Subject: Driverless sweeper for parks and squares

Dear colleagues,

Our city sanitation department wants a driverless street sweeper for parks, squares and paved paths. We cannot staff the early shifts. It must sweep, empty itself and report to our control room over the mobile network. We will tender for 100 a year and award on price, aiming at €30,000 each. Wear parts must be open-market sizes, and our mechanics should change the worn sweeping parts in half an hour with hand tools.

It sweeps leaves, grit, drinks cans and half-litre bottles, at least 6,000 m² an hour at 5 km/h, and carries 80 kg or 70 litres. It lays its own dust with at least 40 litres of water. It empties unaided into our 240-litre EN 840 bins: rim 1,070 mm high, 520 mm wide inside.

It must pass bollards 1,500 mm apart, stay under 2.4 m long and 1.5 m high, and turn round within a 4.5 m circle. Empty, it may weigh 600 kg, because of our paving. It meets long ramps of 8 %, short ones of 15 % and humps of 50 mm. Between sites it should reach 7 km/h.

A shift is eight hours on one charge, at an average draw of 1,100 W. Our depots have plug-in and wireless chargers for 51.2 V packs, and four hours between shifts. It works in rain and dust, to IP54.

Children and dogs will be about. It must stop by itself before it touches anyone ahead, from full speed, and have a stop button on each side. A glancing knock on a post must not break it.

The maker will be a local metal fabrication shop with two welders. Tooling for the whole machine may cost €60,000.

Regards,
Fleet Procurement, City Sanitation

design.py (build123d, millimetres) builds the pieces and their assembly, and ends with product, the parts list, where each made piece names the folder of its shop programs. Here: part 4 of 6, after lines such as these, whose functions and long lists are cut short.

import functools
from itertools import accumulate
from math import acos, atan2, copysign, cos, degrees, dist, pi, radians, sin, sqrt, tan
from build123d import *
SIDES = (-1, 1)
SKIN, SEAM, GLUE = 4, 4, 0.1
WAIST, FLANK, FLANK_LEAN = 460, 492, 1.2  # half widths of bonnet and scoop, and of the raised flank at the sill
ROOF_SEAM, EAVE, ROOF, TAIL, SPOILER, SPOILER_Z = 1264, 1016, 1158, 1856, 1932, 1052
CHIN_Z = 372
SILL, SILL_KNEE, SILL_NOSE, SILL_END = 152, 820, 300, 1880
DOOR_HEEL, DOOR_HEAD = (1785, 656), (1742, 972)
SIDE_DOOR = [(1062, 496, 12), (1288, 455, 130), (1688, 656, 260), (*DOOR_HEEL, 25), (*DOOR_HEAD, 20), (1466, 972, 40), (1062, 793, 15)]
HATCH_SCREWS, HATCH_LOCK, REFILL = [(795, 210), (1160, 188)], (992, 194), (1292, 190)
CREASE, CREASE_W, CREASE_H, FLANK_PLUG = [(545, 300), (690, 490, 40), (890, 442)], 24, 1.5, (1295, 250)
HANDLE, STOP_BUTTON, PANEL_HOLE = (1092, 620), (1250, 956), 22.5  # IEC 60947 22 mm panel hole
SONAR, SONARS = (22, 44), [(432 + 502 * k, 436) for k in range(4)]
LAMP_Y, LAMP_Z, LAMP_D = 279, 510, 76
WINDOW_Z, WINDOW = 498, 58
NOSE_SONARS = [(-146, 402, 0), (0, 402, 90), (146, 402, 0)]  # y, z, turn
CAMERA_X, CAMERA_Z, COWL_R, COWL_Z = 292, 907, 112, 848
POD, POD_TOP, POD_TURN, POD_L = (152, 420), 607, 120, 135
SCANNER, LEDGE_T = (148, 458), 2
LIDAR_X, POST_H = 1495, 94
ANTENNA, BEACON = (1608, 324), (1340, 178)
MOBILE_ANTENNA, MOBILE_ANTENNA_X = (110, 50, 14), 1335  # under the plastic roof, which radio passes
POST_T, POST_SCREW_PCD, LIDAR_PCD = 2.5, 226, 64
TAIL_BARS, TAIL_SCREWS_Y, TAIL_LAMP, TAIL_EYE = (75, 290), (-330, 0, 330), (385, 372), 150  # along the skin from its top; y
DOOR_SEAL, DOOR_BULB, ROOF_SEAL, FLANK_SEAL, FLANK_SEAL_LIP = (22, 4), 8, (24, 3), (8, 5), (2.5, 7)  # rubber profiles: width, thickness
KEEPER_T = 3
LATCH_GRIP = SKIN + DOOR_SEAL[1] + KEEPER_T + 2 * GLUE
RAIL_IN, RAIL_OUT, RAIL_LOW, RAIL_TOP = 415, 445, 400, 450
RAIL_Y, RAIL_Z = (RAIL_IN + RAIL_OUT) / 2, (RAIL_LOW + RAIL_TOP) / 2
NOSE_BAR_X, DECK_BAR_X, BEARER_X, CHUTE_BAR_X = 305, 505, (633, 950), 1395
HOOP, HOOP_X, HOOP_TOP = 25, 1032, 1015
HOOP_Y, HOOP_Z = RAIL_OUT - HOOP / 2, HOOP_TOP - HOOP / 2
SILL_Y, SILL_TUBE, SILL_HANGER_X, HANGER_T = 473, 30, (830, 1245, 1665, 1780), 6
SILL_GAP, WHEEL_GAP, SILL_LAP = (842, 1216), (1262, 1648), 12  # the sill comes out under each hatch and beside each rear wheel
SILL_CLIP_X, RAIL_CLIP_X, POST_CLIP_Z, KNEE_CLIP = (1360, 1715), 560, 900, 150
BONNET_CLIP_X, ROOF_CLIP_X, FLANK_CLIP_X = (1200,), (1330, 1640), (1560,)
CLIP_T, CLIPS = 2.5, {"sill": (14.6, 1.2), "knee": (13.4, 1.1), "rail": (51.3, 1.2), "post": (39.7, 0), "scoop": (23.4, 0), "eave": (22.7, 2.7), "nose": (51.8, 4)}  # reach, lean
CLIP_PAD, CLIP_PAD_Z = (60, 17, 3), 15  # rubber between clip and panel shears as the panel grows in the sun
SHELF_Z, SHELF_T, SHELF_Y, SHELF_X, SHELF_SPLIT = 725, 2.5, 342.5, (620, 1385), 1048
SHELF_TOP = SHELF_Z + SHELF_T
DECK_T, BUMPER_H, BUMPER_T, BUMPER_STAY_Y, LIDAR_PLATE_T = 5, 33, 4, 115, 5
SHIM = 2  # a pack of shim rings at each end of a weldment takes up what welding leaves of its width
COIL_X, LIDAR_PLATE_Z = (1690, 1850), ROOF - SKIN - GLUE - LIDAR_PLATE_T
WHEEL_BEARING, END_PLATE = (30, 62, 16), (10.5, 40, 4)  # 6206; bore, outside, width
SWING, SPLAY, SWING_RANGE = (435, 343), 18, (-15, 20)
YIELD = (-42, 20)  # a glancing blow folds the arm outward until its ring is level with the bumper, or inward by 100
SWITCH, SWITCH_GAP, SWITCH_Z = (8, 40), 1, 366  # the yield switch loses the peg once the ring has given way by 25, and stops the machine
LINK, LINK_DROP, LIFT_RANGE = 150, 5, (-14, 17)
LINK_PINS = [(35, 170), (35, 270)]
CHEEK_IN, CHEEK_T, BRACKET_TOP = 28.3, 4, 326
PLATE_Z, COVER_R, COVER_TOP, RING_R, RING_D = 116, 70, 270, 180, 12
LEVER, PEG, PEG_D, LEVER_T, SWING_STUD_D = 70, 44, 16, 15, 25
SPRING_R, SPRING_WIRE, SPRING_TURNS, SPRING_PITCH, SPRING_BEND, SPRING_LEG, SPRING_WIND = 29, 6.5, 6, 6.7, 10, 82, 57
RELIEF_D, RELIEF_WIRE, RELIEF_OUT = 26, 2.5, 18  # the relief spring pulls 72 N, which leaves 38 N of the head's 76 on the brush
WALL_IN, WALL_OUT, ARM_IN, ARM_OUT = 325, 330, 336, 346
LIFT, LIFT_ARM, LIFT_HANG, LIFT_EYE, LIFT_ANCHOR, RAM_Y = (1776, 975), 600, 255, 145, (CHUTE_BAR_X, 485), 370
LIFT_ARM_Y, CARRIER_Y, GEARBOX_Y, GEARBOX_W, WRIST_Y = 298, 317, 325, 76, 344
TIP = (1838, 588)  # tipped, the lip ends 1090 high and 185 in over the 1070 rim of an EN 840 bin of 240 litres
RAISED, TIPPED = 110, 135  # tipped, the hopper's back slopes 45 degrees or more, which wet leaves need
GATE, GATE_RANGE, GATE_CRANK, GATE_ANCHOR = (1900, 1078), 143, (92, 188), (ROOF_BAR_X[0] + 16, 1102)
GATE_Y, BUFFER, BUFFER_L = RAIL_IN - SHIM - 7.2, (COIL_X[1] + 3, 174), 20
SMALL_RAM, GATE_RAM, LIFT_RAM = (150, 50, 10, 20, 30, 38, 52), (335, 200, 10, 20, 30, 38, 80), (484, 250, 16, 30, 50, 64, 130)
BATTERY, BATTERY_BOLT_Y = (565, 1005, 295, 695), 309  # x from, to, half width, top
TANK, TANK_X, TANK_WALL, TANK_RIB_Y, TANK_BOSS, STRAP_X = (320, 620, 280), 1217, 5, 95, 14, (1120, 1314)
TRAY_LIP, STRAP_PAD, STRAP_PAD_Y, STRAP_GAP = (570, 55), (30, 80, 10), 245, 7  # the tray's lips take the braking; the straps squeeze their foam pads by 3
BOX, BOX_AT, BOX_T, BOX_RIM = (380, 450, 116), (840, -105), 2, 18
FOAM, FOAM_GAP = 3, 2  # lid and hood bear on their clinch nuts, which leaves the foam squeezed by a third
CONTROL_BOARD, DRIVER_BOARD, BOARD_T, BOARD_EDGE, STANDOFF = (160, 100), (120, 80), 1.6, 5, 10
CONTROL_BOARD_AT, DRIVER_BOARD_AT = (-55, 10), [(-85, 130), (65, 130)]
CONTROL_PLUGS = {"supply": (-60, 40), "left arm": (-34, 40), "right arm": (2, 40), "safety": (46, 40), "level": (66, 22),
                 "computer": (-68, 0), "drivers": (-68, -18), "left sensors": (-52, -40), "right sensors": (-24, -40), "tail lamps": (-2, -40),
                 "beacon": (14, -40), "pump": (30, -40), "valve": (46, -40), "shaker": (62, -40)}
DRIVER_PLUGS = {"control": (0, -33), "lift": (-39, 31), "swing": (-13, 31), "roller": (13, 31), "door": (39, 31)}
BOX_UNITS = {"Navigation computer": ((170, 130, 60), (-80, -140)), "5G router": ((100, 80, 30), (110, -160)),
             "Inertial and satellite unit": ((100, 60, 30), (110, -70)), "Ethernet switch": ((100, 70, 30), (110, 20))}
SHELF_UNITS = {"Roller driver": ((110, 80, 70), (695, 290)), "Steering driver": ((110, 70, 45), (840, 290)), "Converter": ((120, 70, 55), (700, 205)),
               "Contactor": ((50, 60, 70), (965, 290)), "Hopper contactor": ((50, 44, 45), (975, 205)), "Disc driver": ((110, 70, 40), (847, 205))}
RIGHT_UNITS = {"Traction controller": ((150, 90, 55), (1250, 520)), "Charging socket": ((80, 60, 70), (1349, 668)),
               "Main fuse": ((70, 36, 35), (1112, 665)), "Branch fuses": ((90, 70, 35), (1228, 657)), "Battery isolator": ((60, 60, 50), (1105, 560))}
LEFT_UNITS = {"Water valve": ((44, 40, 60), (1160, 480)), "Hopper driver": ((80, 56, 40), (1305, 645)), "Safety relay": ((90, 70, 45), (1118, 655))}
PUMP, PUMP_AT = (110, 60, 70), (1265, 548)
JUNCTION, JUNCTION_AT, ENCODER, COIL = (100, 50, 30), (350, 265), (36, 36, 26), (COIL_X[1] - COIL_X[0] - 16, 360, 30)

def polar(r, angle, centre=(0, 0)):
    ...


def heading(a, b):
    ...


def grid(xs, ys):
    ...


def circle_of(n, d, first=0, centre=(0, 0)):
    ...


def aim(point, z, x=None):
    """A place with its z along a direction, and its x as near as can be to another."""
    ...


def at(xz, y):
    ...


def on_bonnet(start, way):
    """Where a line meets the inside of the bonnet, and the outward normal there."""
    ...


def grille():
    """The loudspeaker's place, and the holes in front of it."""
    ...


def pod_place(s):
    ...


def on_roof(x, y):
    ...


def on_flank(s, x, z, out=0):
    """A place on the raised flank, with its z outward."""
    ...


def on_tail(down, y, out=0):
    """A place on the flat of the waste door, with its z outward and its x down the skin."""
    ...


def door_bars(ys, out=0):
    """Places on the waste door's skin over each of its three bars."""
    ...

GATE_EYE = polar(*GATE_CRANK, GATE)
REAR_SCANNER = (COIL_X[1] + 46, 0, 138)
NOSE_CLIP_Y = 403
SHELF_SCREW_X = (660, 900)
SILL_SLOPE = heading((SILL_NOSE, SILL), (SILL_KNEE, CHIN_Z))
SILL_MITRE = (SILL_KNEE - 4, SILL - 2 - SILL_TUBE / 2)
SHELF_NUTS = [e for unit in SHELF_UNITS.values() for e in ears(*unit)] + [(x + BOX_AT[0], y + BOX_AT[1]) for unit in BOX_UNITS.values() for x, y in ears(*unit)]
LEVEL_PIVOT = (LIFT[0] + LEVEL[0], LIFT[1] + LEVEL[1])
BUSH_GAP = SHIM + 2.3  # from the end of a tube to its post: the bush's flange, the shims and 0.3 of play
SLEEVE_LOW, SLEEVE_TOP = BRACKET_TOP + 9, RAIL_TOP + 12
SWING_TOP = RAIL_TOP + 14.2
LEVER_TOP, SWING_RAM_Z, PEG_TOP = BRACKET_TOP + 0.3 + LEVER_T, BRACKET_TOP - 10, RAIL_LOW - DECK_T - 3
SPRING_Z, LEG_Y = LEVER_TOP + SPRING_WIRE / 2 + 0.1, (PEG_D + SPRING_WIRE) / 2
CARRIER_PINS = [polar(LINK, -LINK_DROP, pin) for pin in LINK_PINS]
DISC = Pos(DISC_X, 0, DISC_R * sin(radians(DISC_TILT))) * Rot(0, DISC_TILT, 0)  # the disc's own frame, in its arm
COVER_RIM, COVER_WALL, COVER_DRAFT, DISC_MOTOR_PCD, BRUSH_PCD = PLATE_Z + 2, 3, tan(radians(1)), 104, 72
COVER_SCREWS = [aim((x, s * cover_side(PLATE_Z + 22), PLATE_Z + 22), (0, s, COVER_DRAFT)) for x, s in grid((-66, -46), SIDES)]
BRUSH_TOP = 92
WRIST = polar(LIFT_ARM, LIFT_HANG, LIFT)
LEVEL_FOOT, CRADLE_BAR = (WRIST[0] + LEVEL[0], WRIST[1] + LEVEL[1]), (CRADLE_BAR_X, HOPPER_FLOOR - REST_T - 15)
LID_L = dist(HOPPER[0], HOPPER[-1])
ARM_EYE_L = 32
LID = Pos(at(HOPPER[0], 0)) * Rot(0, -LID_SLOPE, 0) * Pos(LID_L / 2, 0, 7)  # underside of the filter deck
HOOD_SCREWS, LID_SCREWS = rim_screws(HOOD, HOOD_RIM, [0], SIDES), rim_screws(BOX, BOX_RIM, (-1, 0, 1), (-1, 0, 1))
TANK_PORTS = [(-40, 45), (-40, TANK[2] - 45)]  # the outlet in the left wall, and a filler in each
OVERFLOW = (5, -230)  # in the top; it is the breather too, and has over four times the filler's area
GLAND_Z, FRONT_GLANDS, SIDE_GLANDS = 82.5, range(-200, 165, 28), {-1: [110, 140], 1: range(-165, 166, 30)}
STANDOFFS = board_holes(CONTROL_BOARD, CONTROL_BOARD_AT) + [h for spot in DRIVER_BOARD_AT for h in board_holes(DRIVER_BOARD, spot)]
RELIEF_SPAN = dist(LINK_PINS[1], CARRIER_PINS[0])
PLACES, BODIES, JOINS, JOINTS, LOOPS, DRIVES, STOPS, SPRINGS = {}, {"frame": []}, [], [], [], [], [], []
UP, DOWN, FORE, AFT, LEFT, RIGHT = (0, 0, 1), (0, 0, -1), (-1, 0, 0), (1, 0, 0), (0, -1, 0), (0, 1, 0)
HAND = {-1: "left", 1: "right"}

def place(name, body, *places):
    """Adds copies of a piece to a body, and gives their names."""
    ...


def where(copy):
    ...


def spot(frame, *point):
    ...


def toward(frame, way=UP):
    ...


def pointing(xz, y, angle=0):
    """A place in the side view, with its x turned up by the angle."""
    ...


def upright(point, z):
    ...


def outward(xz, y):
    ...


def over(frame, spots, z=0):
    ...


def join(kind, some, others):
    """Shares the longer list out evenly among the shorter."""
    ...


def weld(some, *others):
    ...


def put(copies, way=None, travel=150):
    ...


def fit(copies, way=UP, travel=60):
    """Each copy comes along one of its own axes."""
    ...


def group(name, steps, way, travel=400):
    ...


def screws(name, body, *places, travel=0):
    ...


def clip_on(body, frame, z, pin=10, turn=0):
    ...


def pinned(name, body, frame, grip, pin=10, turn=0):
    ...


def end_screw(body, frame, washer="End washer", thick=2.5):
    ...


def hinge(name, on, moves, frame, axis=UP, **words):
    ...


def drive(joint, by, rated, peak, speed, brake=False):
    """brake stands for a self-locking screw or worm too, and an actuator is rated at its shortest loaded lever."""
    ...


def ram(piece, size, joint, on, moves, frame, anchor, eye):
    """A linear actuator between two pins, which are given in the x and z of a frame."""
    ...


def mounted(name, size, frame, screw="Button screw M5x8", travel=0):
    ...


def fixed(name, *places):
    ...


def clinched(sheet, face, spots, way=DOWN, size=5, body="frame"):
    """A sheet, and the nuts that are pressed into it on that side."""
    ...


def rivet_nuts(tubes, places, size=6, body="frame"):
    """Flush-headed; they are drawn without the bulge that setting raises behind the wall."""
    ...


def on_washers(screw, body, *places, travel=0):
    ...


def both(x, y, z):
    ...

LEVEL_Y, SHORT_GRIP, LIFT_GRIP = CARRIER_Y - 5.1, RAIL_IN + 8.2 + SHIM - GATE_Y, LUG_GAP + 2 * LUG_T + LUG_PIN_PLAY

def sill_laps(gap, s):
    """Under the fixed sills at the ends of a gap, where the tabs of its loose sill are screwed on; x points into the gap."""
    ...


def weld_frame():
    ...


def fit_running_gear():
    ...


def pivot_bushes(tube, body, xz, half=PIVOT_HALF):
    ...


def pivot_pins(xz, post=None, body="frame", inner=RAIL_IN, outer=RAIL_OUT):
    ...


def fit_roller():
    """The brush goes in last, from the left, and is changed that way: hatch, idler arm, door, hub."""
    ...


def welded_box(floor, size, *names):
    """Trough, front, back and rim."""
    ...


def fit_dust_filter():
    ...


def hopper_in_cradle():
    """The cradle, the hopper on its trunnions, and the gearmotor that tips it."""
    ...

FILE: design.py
def fit_hopper():
    hinge("hopper lift", "frame", "lift arms", pointing(LIFT, 0), LEFT, range=[0, RAISED], after={"waste door": GATE_RANGE})
    hinge("hopper level", "lift arms", "cradle", pointing(WRIST, -CARRIER_Y), RIGHT)
    hinge("hopper tip", "cradle", "hopper", pointing(TIP, -GEARBOX_Y - 20), RIGHT, range=[0, TIPPED], after={"waste door": GATE_RANGE, "hopper lift": RAISED})
    tube, eye = place("Pivot tube", "lift arms", pointing(LIFT, 0)), polar(LIFT_EYE, LIFT_HANG, LIFT)
    steps, eyes, rams = put(tube), [], []
    for s in SIDES:
        out = (0, s, 0)
        arm, stud = weld(place("Lift arm", "lift arms", pointing(LIFT, s * LIFT_ARM_Y, LIFT_HANG)), tube), outward(eye, s * (RAM_Y - 15.2))
        eyes += weld(place("Arm eye", "lift arms", outward(WRIST, s * (CARRIER_Y - BUSH_GAP - ARM_EYE_L))), arm)
        steps += put(arm, out) + fit(eyes[-1:] + weld(place("Lift stud", "lift arms", stud), arm))
        rams += [(ram("Lift actuator", LIFT_RAM, f"{HAND[s]} hopper", "frame", "lift arms", Pos(0, s * RAM_Y, 0), LIFT_ANCHOR, eye), stud, out)]
    drive("hopper lift", rams[0][0], 810, 1080, 5, True)  # both actuators, which run in step, give this; one is named
    steps += pivot_bushes(eyes, "lift arms", WRIST, CARRIER_Y - BUSH_GAP) + pivot_bushes(tube, "lift arms", LIFT)
    steps += group("cradle", hopper_in_cradle(), (1, 0, -1), 600) + pivot_pins(WRIST, None, "cradle", CARRIER_Y, WRIST_Y)
    for actuator, stud, out in rams:
        steps += put(actuator, out) + clip_on("lift arms", stud, 30.42, LIFT_RAM[2])
    steps = group("hopper lift", steps, AFT) + pivot_pins(LIFT, "Rear post")
    for k, s in enumerate(SIDES, 1):
        name = f"{HAND[s]} levelling link"
        hinge(name, "frame", name, pointing(LEVEL_PIVOT, s * LEVEL_Y), LEFT)
        LOOPS.append({"between": [name, "cradle"], "at": at(LEVEL_FOOT, s * LEVEL_Y), "axis": LEFT})
        link = place("Levelling link", name, pointing(LEVEL_PIVOT, s * LEVEL_Y, LIFT_HANG))
        bushed = put(link) + fit(join("press", place("Bush 10x6", name, *(outward(p, s * (LEVEL_Y + 4)) for p in (LEVEL_PIVOT, LEVEL_FOOT))), link))
        steps += [{"group": name, "steps": bushed}, {"put": ["@" + name], "path": [[0, -16 * s, 0], at(polar(-750, LIFT_HANG), 0)]}]
        steps += clip_on("frame", where(f"Link stud-{k}"), 9.42) + clip_on("cradle", where(f"Link stud-{k + 2}"), 9.42)
        steps += pinned("Lift pin", "frame", outward(LIFT_ANCHOR, s * (RAM_Y + LIFT_GRIP / 2)), LIFT_GRIP, LIFT_RAM[2], 90 * s)
    return steps + fit(join("glue", fixed("Deck safety edge", LID * Pos(LID_L / 2 + 6, 0, 3)), ["Filter deck-1"]), AFT)


TANK_AT, BOX_FLOOR = Pos(TANK_X, 0, SHELF_TOP), Pos(*BOX_AT, SHELF_TOP)

def fit_supply_and_controls():
    feet = grid(BEARER_X, (-BATTERY_BOLT_Y, BATTERY_BOLT_Y))
    steps = fit(fixed("Battery", Pos())) + screws("Cap screw M6x16", "frame", *over(Pos(), feet, RAIL_TOP + 5))
    steps += [{"put": fixed("Tank tray", Pos(0, 0, SHELF_Z)), "path": [[0, 0, 15], [-1200, 0, 0]]}]
    steps += [{"group": "shelf", "steps": clinched(fixed("Shelf", Pos(0, 0, SHELF_Z)), Pos(0, 0, SHELF_Z), SHELF_NUTS)}, {"put": ["@shelf"], "path": [[0, 0, 15], [-1200, 0, 0]]}]
    steps += screws("Button screw M6x12", "frame", *over(Pos(), grid(SHELF_SCREW_X, (-SHELF_Y, SHELF_Y)), SHELF_TOP))
    for name, (size, centre) in SHELF_UNITS.items():
        steps += mounted(name, size, Pos(*centre, SHELF_TOP), travel=100)
    ports = [TANK_AT * outward(port, -TANK[1] / 2) for port in TANK_PORTS] + [TANK_AT * outward(TANK_PORTS[1], TANK[1] / 2), TANK_AT * Pos(0, 0, TANK[2])]
    tank, mouths = fixed("Tank", TANK_AT), [p * Pos(0, 0, TANK_BOSS) for p in ports]
    steps += group("tank", put(tank) + fit(weld(fixed("Tank boss", *ports), tank)) + fit(fixed("Strainer", mouths[0]) + fixed("Hose tail", *mouths[1:3]))
                   + fit(weld(fixed("Overflow elbow", TANK_AT * Pos(*OVERFLOW, TANK[2])), tank)) + fit(fixed("Level probe", mouths[3]), UP, 300), UP)
    for x in STRAP_X:
        strap, pads = fixed("Tank strap", Pos(x, 0, SHELF_TOP)), fixed("Strap pad", *both(x, STRAP_PAD_Y, SHELF_TOP + TANK[2] + STRAP_GAP - STRAP_PAD[2]))
        steps += group(strap[0].lower(), put(strap) + put(join("glue", pads, strap), DOWN, 320), UP)
    steps += screws("Button screw M6x12", "frame", *over(Pos(), grid(STRAP_X, (-SHELF_Y, SHELF_Y)), SHELF_TOP + 2))
    rim, inside = BOX_FLOOR * Pos(0, 0, BOX[2]), welded_box(BOX_FLOOR, BOX, "Control box", "Box front", "Box back", "Box rim")
    inside += clinched(["Box rim-1"], rim, LID_SCREWS, UP)[1:] + fit(join("press", fixed("Standoff", *over(BOX_FLOOR, STANDOFFS)), ["Control box-1"]), DOWN)
    glands = [BOX_FLOOR * aim((-BOX[0] / 2, y, GLAND_Z), FORE) for y in FRONT_GLANDS] + [BOX_FLOOR * outward((x, GLAND_Z), s * BOX[1] / 2) for s in SIDES for x in SIDE_GLANDS[s]]
    inside += fit(fixed("Gland", *glands)) + fit(fixed("Gland nut", *(g * aim((0, 0, -BOX_T), DOWN) for g in glands)))
    inside += fit(fixed("Control board", *over(BOX_FLOOR, [CONTROL_BOARD_AT], STANDOFF)) + fixed("Actuator board", *over(BOX_FLOOR, DRIVER_BOARD_AT, STANDOFF)))
    steps += group("control box", inside + screws("Pan screw M3x6", "frame", *over(BOX_FLOOR, STANDOFFS, STANDOFF + BOARD_T)), (-1, 0, 1))
    for name, (size, centre) in BOX_UNITS.items():
        steps += mounted(name, size, BOX_FLOOR * Pos(*centre, BOX_T), "Button screw M5x10")
    steps += put(join("glue", fixed("Lid gasket", rim), ["Box rim-1"]), (-1, 0, 1)) + put(fixed("Box lid", rim * Pos(0, 0, FOAM_GAP)), (-1, 0, 1))
    steps += screws("Button screw M5x6", "frame", *over(rim, LID_SCREWS, FOAM_GAP + BOX_T), travel=30)
    steps += mounted("Charging receiver", COIL, aim((sum(COIL_X) / 2, 0, SILL_MITRE[1] - HOOP / 2), DOWN), "Button screw M5x12")
    for s, units in zip(SIDES, (LEFT_UNITS | {"Water pump": (PUMP, PUMP_AT)}, RIGHT_UNITS)):
        steps += mounted("Junction box", JUNCTION, Pos(JUNCTION_AT[0], s * JUNCTION_AT[1], RAIL_TOP + DECK_T) * Rot(0, 0, 90))
        for name, (size, centre) in units.items():
            steps += mounted(name, size, upright(at(centre, s * WALL_OUT), (0, s, 0)))
    return steps


SWING_RAM_Y, LINK_GRIP = SWING[1] + LEVER * cos(radians(SPLAY)), 2 * (CHEEK_IN + CHEEK_T) + 0.2


def arm_frame(s):
    return Pos(SWING[0], s * SWING[1], 0) * Rot(0, 0, 180 - s * SPLAY)


def disc_head(s):
    """Motor plate, guard ring, gearmotor, cover and brush."""
    body, disc, frame = f"{HAND[s]} disc carrier", f"{HAND[s]} disc", arm_frame(s) * DISC
    plate, face = place("Motor plate", body, frame), frame * Pos(0, 0, PLATE_Z + 4)
    ring, tab = weld(place("Guard ring", body, frame * Pos(0, 0, PLATE_Z - RING_D / 2)), plate), frame * Pos(RING_R - 18, 0, PLATE_Z)
    steps = clinched(plate, frame * Pos(0, 0, PLATE_Z), circle_of(4, DISC_MOTOR_PCD, 45), DOWN, 6, body)
    steps += fit(weld(place("Carrier cheek", body, *(frame * p for p in both(0, CHEEK_IN + CHEEK_T / 2, 0))), plate)) + fit(ring, DOWN)
    steps += fit(weld(place("Nozzle tab", body, tab), ring)) + fit(place("Nozzle", body, tab * Pos(0, 0, 4))) + fit(place("Nozzle nut", body, tab * Rot(180, 0, 0)))
    motor = place("Disc motor", body, face * Rot(0, 0, 90 - 90 * s)) + place("Disc motor shaft", disc, face)
    hinge(disc, body, disc, face, (0, 0, s))
    drive(disc, motor, 6.5, 10, 900)
    steps += fit(motor) + screws("Cap screw M6x20", body, *over(face, circle_of(4, DISC_MOTOR_PCD, 45), 10)) + fit(place("Disc key", disc, face), AFT)
    steps += fit(place("Disc hub", disc, frame), DOWN) + end_screw(disc, frame * aim((0, 0, BRUSH_TOP - 10), DOWN), "End plate", END_PLATE[2])
    steps += fit(place("Disc brush", disc, frame), DOWN)
    steps += on_washers("Cap screw M8x30", disc, *(frame * aim((*p, BRUSH_TOP - 14), DOWN) for p in circle_of(3, BRUSH_PCD, 60))) + fit(place("Motor cover", body, frame))
    return steps + on_washers("Button screw M4x8", body, *(frame * head for head in COVER_SCREWS))


def fit_disc_arm(s):
    hand, frame = HAND[s], arm_frame(s)
    lever_body, body, carrier = (f"{hand} {name}" for name in ("swing lever", "disc arm", "disc carrier"))
    ahead, sleeve = toward(frame, at(polar(1, -LINK_DROP), 0)), [f"Swing sleeve-{SIDES.index(s) + 1}"]
    hinge(f"{hand} swing", "frame", lever_body, frame * Pos(0, 0, SLEEVE_LOW + 3), (0, 0, -s), range=list(SWING_RANGE))
    hinge(f"{hand} yield", lever_body, body, frame * Pos(0, 0, BRACKET_TOP + 3), (0, 0, s), range=list(YIELD))
    handed = Rot(90 + 90 * s, 0, 0)
    top, peg = place("Bracket top", body, frame * Pos(0, 0, BRACKET_TOP - 3) * handed), place("Spring peg", body, frame * Pos(0, -s * PEG, 0))
    steps = put(top) + fit(weld(place("Swing pin", body, frame) + peg, top))
    steps += fit(weld(place("Bracket cheek", body, *(frame * p for p in both(0, CHEEK_IN + CHEEK_T / 2, 0))), top), DOWN)
    hinge(f"{hand} lift", body, f"{hand} lower link", frame * pointing(LINK_PINS[0], 0), LEFT, range=list(LIFT_RANGE))
    hinge(f"{hand} upper link", body, f"{hand} upper link", frame * pointing(LINK_PINS[1], 0), LEFT)
    hinge(carrier, f"{hand} lower link", carrier, frame * pointing(CARRIER_PINS[0], 0), RIGHT)
    LOOPS.append({"between": [f"{hand} upper link", carrier], "at": spot(frame, at(CARRIER_PINS[1], 0)), "axis": toward(frame, LEFT)})
    lift = ram("Disc actuator", SMALL_RAM, f"{hand} lift", body, carrier, frame, LINK_PINS[0], CARRIER_PINS[1])
    drive(f"{hand} lift", lift, 40, 80, 10, True)  # it only pushes: drawn in, it leaves the head to float on the road
    for level, pin, turn, eye, holder in zip(("lower", "upper"), LINK_PINS, (180, 0), (LINK_PINS[0], CARRIER_PINS[1]), (body, carrier)):
        name, root = f"{hand} {level} link", frame * pointing(pin, 0, -LINK_DROP)
        link = place("Lift link", name, root * Rot(turn, 0, 0))
        steps += group(name, put(link) + fit(join("press", place("Bush 10x3", name, *(root * outward((x, 0), 27 * k) for x, k in grid((0, LINK), SIDES))), link)), ahead)
        steps += put(lift, ahead) * (level == "lower") + put(place("Eye spacer", holder, *(frame * outward(eye, 10.2 * k) for k in SIDES)), toward(frame, FORE) if turn else ahead)
        steps += pinned("Link pin" if turn else "Spring pin", body, frame * outward(pin, -s * (CHEEK_IN + CHEEK_T)), LINK_GRIP)
    steps += group(f"{hand} disc head", disc_head(s), toward(frame, AFT))
    for name, pin in zip(("Spring pin", "Link pin"), CARRIER_PINS):
        steps += pinned(name, carrier, frame * outward(pin, -s * (CHEEK_IN + CHEEK_T)), LINK_GRIP)
    hook = frame * pointing(LINK_PINS[1], -s * (CHEEK_IN + CHEEK_T + RELIEF_OUT), heading(LINK_PINS[1], CARRIER_PINS[0]))
    relief = place("Relief spring", body, hook)
    SPRINGS.append({"copy": relief[0], "from": [body, spot(hook, -5, 0, 0)], "to": [carrier, spot(hook, RELIEF_SPAN + 5, 0, 0)]})
    steps += put(relief, toward(frame, (0, -s, 0)), 40)
    lever, post = place("Swing lever", lever_body, frame * Pos(0, 0, LEVER_TOP - LEVER_T / 2) * handed), frame * Pos(0, -s * LEVER, 0)
    STOPS.extend({"joint": f"{hand} yield", "at": end, "between": peg + lever} for end in YIELD)
    pressed = place("Lever bush", lever_body, frame * Pos(0, 0, LEVER_TOP - LEVER_T)) + place("Lever pin", lever_body, post)
    steps += group(lever_body, put(lever) + fit(join("press", pressed, lever)), UP)
    coil = frame * Pos(0, 0, SPRING_Z) * Rot(0, 0, -90 * s)
    spring, tips = place("Yield spring", lever_body, coil), [spot(coil, SPRING_LEG, -LEG_Y, 0), spot(coil, SPRING_LEG, LEG_Y, SPRING_TURNS * SPRING_PITCH)][::-s]
    SPRINGS.append({"copy": spring[0], "from": [lever_body, tips[0]], "to": [body, tips[1]], "window": True})
    bushes = join("press", fixed("Bush 25", frame * Pos(0, 0, SLEEVE_TOP), frame * aim((0, 0, SLEEVE_LOW), DOWN)), sleeve)
    steps = fit(bushes) + group(body, steps + put(spring, UP), DOWN) + end_screw(body, frame * Pos(0, 0, SWING_TOP))
    level = aim((0, s * SWING_RAM_Y, SWING_RAM_Z), (0, s, 0))
    swing = ram("Small actuator", SMALL_RAM, f"{hand} swing", "frame", lever_body, level, (BEARER_X[0], 0), (post.position.X, 0))
    drive(f"{hand} swing", swing, 30, 60, 12, True)
    steps += fit(place("Yield switch", lever_body, frame * outward((0, SWITCH_Z), -s * (PEG + PEG_D / 2 + SWITCH_GAP))))
    steps += fit(place("Switch nut", lever_body, frame * outward((0, SWITCH_Z), -s * (LEVER + PEG_D / 2))))
    return steps + put(swing, DOWN) + clip_on(lever_body, post, SWING_RAM_Z - 11.22) + clip_on("frame", where(f"Swing stud-{SIDES.index(s) + 1}"), 20.42, turn=180)


def clips(panel, name, wall, *places, travel=60, hung=False):
    """Clips bonded inside a panel, and their screws through one wall of a tube; a hung clip lies under its tube."""
    glued, (reach, lean) = [], CLIPS[name.split()[0].lower()]
    for seat in places:
        clip, pad = fixed(name, seat), fixed("Clip pad", seat * aim((reach - CLIP_PAD[2], 0, CLIP_PAD_Z), at(polar(1, lean), 0)))
        nutted = clinched(clip, seat * Pos(0, 0, 0 if hung else CLIP_T), [(0, 0)], DOWN if hung else UP, 6)
        glued += group(clip[0].lower(), nutted + fit(join("glue", pad, clip + panel)), toward(seat, FORE), 60)
    head = CLIP_T + wall if hung else -wall
    return glued, screws("Cap screw M6x10", "frame", *(seat * aim((0, 0, head), (0, 0, head)) for seat in places), travel=travel)


def fit_bonnet():
    bonnet, cowl = fixed("Bonnet", Pos()), fixed("Camera cowl", Pos())

    def in_face(y, z, turn=0):
        return upright(on_bonnet((0, y, z), AFT)[0], FORE) * Rot(0, 0, turn)

    eyes = fixed("Head lamp", *(in_face(s * LAMP_Y, LAMP_Z) for s in SIDES)) + fixed("Depth camera", in_face(0, WINDOW_Z))
    steps = put(bonnet) + fit(join("glue", eyes + fixed("Sonar", *(in_face(*s) * Pos(0, 0, SKIN) for s in NOSE_SONARS)), bonnet))
    steps += fit(join("glue", fixed("Loudspeaker", grille()[0] * aim((0, 0, -1.1), DOWN)), bonnet))
    steps += group("camera cowl", put(join("glue", cowl, bonnet)) + put(join("glue", fixed("Camera", aim((CAMERA_X, 0, CAMERA_Z), FORE)), cowl), AFT), FORE)
    for s in SIDES:
        pod = join("glue", fixed(f"{HAND[s].title()} pod", Pos()), bonnet)
        steps += put(pod, toward(pod_place(s), AFT)) + fit(join("glue", fixed("Kerb camera", pod_place(s) * aim((POD_L - 42, 0, -44), DOWN)), pod))
    steps += put(join("glue", fixed("Roof seal", Pos()), bonnet), AFT)
    nose = clips(bonnet, "Nose clip", 3, *(aim((NOSE_BAR_X - 15, s * NOSE_CLIP_Y, RAIL_Z), FORE, (0, s, -tan(radians(0.5)))) for s in SIDES))
    eaves = clips(bonnet, "Eave clip", 2, *(aim((x, s * HOOP_Y, HOOP_TOP), UP, (0, s, 0)) for x, s in grid(BONNET_CLIP_X, SIDES)))
    ledges = join("glue", fixed("Corner ledge", *(Pos(0, 0, CHIN_Z - 3 + LEDGE_T / 2) * Rot(turn, 0, 0) for turn in (180, 0))), ["Bumper shelf-1", "Bumper shelf-2"])
    steps = put(ledges, UP) + group("bonnet", steps + nose[0] + eaves[0], (-1, 0, 1)) + nose[1] + eaves[1]
    steps += put(join("glue", fixed("Bumper safety edge", Pos()), ["Bumper-1"]), FORE, 250)
    for s in SIDES:
        foot = Pos(SCANNER[0], s * SCANNER[1], CHIN_Z - 3 + LEDGE_T) * Rot(0, 0, 45 - 45 * s)
        steps += put(fixed("Corner scanner", foot), (0, s, 0)) + screws("Button screw M4x10", "frame", *(foot * aim((*p, -3 - LEDGE_T), DOWN) for p in circle_of(2, 40, 45)), travel=45)
    return steps


def loose_sill(name, gap, s):
    """A length of sill with its tabs, and the screws that hold it."""
    sill, laps = fixed(name, Pos(0, s * SILL_Y, SILL_MITRE[1])), sill_laps(gap, s)
    welded = put(sill) + put(weld(fixed("Sill tab", *(lap * Rot(180, 0, 0) for lap in laps)), sill), DOWN)
    return sill, welded, screws("Button screw M6x16", "frame", *(lap * Pos(0, 0, 6) for lap in laps))


def door_knuckle(s):
    middle = (Vector(at(DOOR_HEEL, s * (WAIST + 2))) + Vector(at(DOOR_HEAD, s * (WAIST + 2)))) / 2
    return aim(middle, at(polar(-s, heading(DOOR_HEEL, DOOR_HEAD)), 0)) * Pos(-SEAM / 2, 0, 0)


def fit_flank(s):
    hand, out, inward = HAND[s], (0, s, 0), (0, -s, 0)
    flank, rise = fixed(f"{hand.title()} flank", Pos()), pointing(SILL_MITRE, s * SILL_Y, -SILL_SLOPE)
    leaning = Pos(0, s * (FLANK - SKIN / 2 - 0.05), SILL) * Rot(s * FLANK_LEAN, 0, 0) * Pos(0, 0, -SILL)
    leaves = join("glue", fixed("Door hinge", door_knuckle(s)), flank) + place("Door hinge leaf", f"{hand} door", door_knuckle(s))
    seal = join("glue", fixed("Door seal", Pos(0, s * (WAIST - SKIN - GLUE - DOOR_SEAL[1] / 2), 0)), flank)
    stop = join("glue", fixed("Door stop", Pos(SIDE_DOOR[0][0] - DOOR_SEAL[0] / 4, s * (WAIST - LATCH_GRIP + KEEPER_T / 2), HANDLE[1])), seal)
    steps = put(flank) + put(leaves, FORE) + put(seal, inward) + put(stop, inward)
    steps += put(join("glue", fixed(f"{hand.title()} flank seal", Pos()), flank), out)
    steps += fit(join("glue", fixed("Sonar", *(upright(on_flank(s, *p).position, out) for p in SONARS)), flank))
    steps += fit(join("glue", fixed("Flank plug", on_flank(s, *FLANK_PLUG)), flank))
    for name, p in (("Stop button", STOP_BUTTON), ("Water coupling", REFILL)):
        steps += fit(fixed(name, on_flank(s, *p) * Rot(0, 0, -135 * s))) + fit(fixed("Panel nut", on_flank(s, *p, -SKIN) * Rot(180, 0, 0)))
    held = [clips(flank, "Sill clip", 2, *(aim((x, s * SILL_Y, SILL - 2), UP, out) for x in SILL_CLIP_X)),
            clips(flank, "Knee clip", 2, aim(spot(rise, -KNEE_CLIP, 0, SILL_TUBE / 2), toward(rise), toward(leaning, out))),
            clips(flank, "Rail clip", 3, aim((RAIL_CLIP_X, s * RAIL_Y, RAIL_TOP), UP, out)),
            clips(flank, "Post clip", 2, aim((HOOP_X - HOOP / 2, s * HOOP_Y, POST_CLIP_Z), FORE, toward(leaning, out)), travel=400),
            clips(flank, "Scoop clip", 2, aim((FLANK_CLIP_X[0], s * HOOP_Y, HOOP_TOP - HOOP - CLIP_T), UP, out), hung=True)]
    _, welded, bolted = loose_sill("Wheel sill", WHEEL_GAP, s)
    steps = group(f"{hand} wheel sill", welded, DOWN, 150) + bolted + group(f"{hand} flank", steps + [step for glued, _ in held for step in glued], out)
    steps += [step for _, screwed in held for step in screwed]
    sill, welded, bolted = loose_sill("Hatch sill", SILL_GAP, s)
    welded += put(weld(fixed("Hatch frame", leaning * Pos(0, -s * (SKIN / 2 + 3), 0)), sill), UP)
    steps += [{"group": f"{hand} hatch", "steps": welded}, {"put": [f"@{hand} hatch"], "path": [[0, 0, -16], [0, 200 * s, 0]]}] + bolted
    steps += put(fixed("Hatch", leaning), out) + on_washers("Button screw M6x12", "frame", *(leaning * outward(p, s * SKIN / 2) for p in HATCH_SCREWS))
    return steps + fit(fixed("Hatch lock", leaning * outward(HATCH_LOCK, s * SKIN / 2)))


def fit_side_door(s):
    door, latch, face, out = f"{HAND[s]} door", f"{HAND[s]} latch", outward(HANDLE, s * WAIST), (0, s, 0)
    panel = join("glue", place("Side door", door, Pos(0, s * (WAIST - SKIN / 2), 0)), [f"Door hinge leaf-{SIDES.index(s) + 1}"])
    lock = join("glue", place("Door latch", door, face), panel) + place("Door latch handle", latch, face)
    hinge(door, "frame", door, door_knuckle(s), range=[0, 178], after={latch: 90}, holds_by="hand")
    hinge(latch, door, latch, face, holds_by=lock)
    cam = face * Pos(0, 0, -LATCH_GRIP - 4.1)
    steps = put(panel) + put(lock, out) + fit(place("Latch cam", latch, cam), DOWN) + on_washers("Button screw M5x10", latch, cam * Rot(180, 0, 0))
    swung = {"turn": {"at": [SIDE_DOOR[0][0] + SEAM / 2, s * (WAIST - SKIN), 0], "axis": [0, 0, s], "angle": 15}, "path": [[*polar(40, 15 * s), 0], [0, 300 * s, 0]]}
    return [{"group": door, "steps": steps}, {"put": ["@" + door], **swung}]


def fit_waste_door():
    body = "waste door"
    hinge(body, "frame", body, pointing(GATE, 0), LEFT, range=[0, GATE_RANGE])
    ribs, studs = place("Door rib", body, *both(0, GATE_Y + 3, 0)), [aim(at(GATE_EYE, s * (GATE_Y - 2)), (0, -s, 0)) for s in SIDES]
    bars = [weld(place("Door bar", body, seat), ribs)[0] for seat in door_bars([0], -SKIN - HOOP / 2)]
    steps = put(ribs[1:]) + put(bars, LEFT) + put(ribs[:1], LEFT) + fit(weld(place("Door stud", body, *studs), ribs))
    steps += fit(join("press", place("Bush 10x6", body, *(outward(GATE, s * (GATE_Y + 6)) for s in SIDES)), ribs))
    skin = join("glue", place("Waste door", body, Pos()), ribs)
    steps += rivet_nuts(bars, door_bars(TAIL_SCREWS_Y, -SKIN), 6, body) + put(skin, AFT)
    steps += on_washers("Button screw M6x16", body, *door_bars(TAIL_SCREWS_Y)) + fit(join("glue", place("Camera", body, on_tail(TAIL_EYE, 0)), skin), DOWN)
    for s in SIDES:
        foot = on_tail(TAIL_LAMP[0], s * TAIL_LAMP[1])
        steps += fit(place("Tail lamp", body, foot)) + on_washers("Button screw M5x12", body, *over(foot * Rot(180, 0, 0), circle_of(2, 70), SKIN))
    buffers, eye = fixed("Door buffer", *(aim(at(BUFFER, s * (GATE_Y + 3)), AFT) for s in SIDES)), aim(REAR_SCANNER, DOWN, RIGHT)
    STOPS.append({"joint": body, "at": 0, "between": [ribs[0], buffers[0]]})
    steps = fit(buffers + fixed("Rear scanner", eye)) + screws("Button screw M4x8", "frame", *over(Pos(REAR_SCANNER), circle_of(2, 40, 45), 3)) + group(body, steps, AFT)
    for k, s in enumerate(SIDES):
        steps += put(fixed("Shim 10", *(outward(GATE, s * (y - SHIM)) for y in (RAIL_IN, GATE_Y - 0.1))), UP, 30)
        steps += pinned("Short pin", "frame", outward(GATE, s * (RAIL_IN + 8)), SHORT_GRIP)
        plane = Pos(0, s * (GATE_Y - 12.2), 0) * Rot(0, 0, 180)
        actuator = ram("Door actuator", GATE_RAM, f"{HAND[s]} {body}", "frame", body, plane, *((-x, z) for x, z in (GATE_ANCHOR, GATE_EYE)))
        steps += put(actuator, (0, -s, 0)) + clip_on(body, studs[k], 20.42) + clip_on("frame", where(f"Short stud-{k + 1}"), 20.42)
    drive(body, actuator, 64, 96, 15, True)  # both actuators, which run in step, give this; one is named
    return steps


def fit_roof():
    roof, foot = fixed("Roof", Pos()), Pos(LIDAR_X, 0, ROOF)
    spots = [p * Rot(0, 0, turn) for p, turn in zip(both(*ANTENNA, on_roof(*ANTENNA)), (180, 0))]
    steps = put(roof) + fit(join("glue", fixed("Antenna seat", *spots), roof)) + fit(join("glue", fixed("Antenna wedge", *spots), roof), DOWN)
    steps += fit(fixed("Antenna", *(p * Pos(0, 0, 7) for p in spots))) + fit(fixed("Gland nut", *(p * aim((0, 0, -12), DOWN) for p in spots)))
    steps += fit(join("glue", fixed("5G antenna", aim((MOBILE_ANTENNA_X, 0, ROOF - SKIN - GLUE), DOWN)), roof))
    x, y = BEACON
    lamp = aim((x, y, on_roof(x, y)), (0, on_roof(x, y - 0.5) - on_roof(x, y + 0.5), 1))
    steps += fit(fixed("Beacon", lamp)) + fit(fixed("Panel nut", lamp * aim((0, 0, -SKIN - 0.03), DOWN)))
    glued, screwed = clips(roof, "Eave clip", 2, *(aim((x, s * HOOP_Y, HOOP_TOP), UP, (0, s, 0)) for x, s in grid(ROOF_CLIP_X, SIDES)), travel=120)
    top = foot * aim((0, 0, POST_H), DOWN)
    post = put(fixed("Lidar post", top)) + fit(fixed("Lidar", foot * Pos(0, 0, POST_H))) + screws("Button screw M5x10", "frame", *over(top, circle_of(4, LIDAR_PCD), POST_T))
    steps = group("roof", steps + glued, UP) + screwed + group("lidar", post, UP)
    return steps + screws("Button screw M5x12", "frame", *over(foot, circle_of(4, POST_SCREW_PCD, 45), POST_T))


def lay_out():
    steps = weld_frame() + fit_running_gear() + fit_roller() + fit_dust_filter() + fit_hopper() + fit_supply_and_controls() + fit_waste_door()
    return steps + fit_bonnet() + fit_disc_arm(-1) + fit_disc_arm(1) + fit_flank(-1) + fit_flank(1) + fit_roof() + fit_side_door(-1) + fit_side_door(1)


def copies(name, piece):
    return [location * piece for location in PLACES[name]]


# ---- Cables and hoses

UNIT_TOP = {name: size[2] for name, (size, _) in (BOX_UNITS | SHELF_UNITS | RIGHT_UNITS | LEFT_UNITS).items()}
UNIT_TOP |= {"Junction box": JUNCTION[2], "Steering encoder": ENCODER[2]}


def on(copy, *point):
    """A point of a copy, with the body that it moves with."""
    return next(body for body, members in BODIES.items() if copy in members), spot(where(copy), *point)


def socket(name, x=0, y=0, copy=1):
    return on(f"{name}-{copy}", x, y, UNIT_TOP[name])


def header(name, actuator_board=0):
    if actuator_board:
        return on(f"Actuator board-{actuator_board}", *DRIVER_PLUGS[name], BOARD_T)
    return on("Control board-1", *CONTROL_PLUGS[name], BOARD_T)


def cable(d, *corners, finish="black rubber", bend=3.5):
    """Runs straight from corner to corner, with bends of so many diameters; a bare point lies on the frame."""
    bodies, spots = zip(*((c[0], Vector(c[1])) if len(c) == 2 else ("frame", Vector(c)) for c in corners))
    ways = [(b - a).normalized() for a, b in zip(spots, spots[1:])]
    through = [(bodies[0], spots[0], ways[0])]
    for body, corner, a, b in zip(bodies[1:], spots[1:], ways, ways[1:]):
        r, half = bend * d, radians(a.get_angle(b)) / 2
        middle = [(body, corner + (b - a).normalized() * (r / cos(half) - r), (a + b).normalized())] if half > 0.3 else []
        through += [(body, corner - a * r * tan(half), a), *middle, (body, corner + b * r * tan(half), b)]
    through.append((bodies[-1], spots[-1], ways[-1]))
    apart = [p for k, p in enumerate(through) if k in (0, len(through) - 1) or (p[1] - through[k + 1][1]).length > 0.5]
    return {"d": d, "finish": finish, "through": [[body, [round(v, 2) for v in p], [round(v, 4) for v in way]] for body, p, way in apart]}


def hose_arch(s):
    """Part of an ellipse from beside a disc's motor cover to its nozzle."""
    k, start, end, foot, rise = SIDES.index(s) + 1, Vector(-10, s * 112), Vector(RING_R - 18, 0), PLATE_Z + 24, 58
    arc = [(start + (end - start) * (1 - cos(radians(a))) / (1 - cos(radians(168))), foot + rise * sin(radians(a))) for a in range(48, 169, 20)]
    return [*(on(f"Motor plate-{k}", p.X, p.Y, z) for p, z in arc), on(f"Nozzle-{k}", 0, 0, 20)]
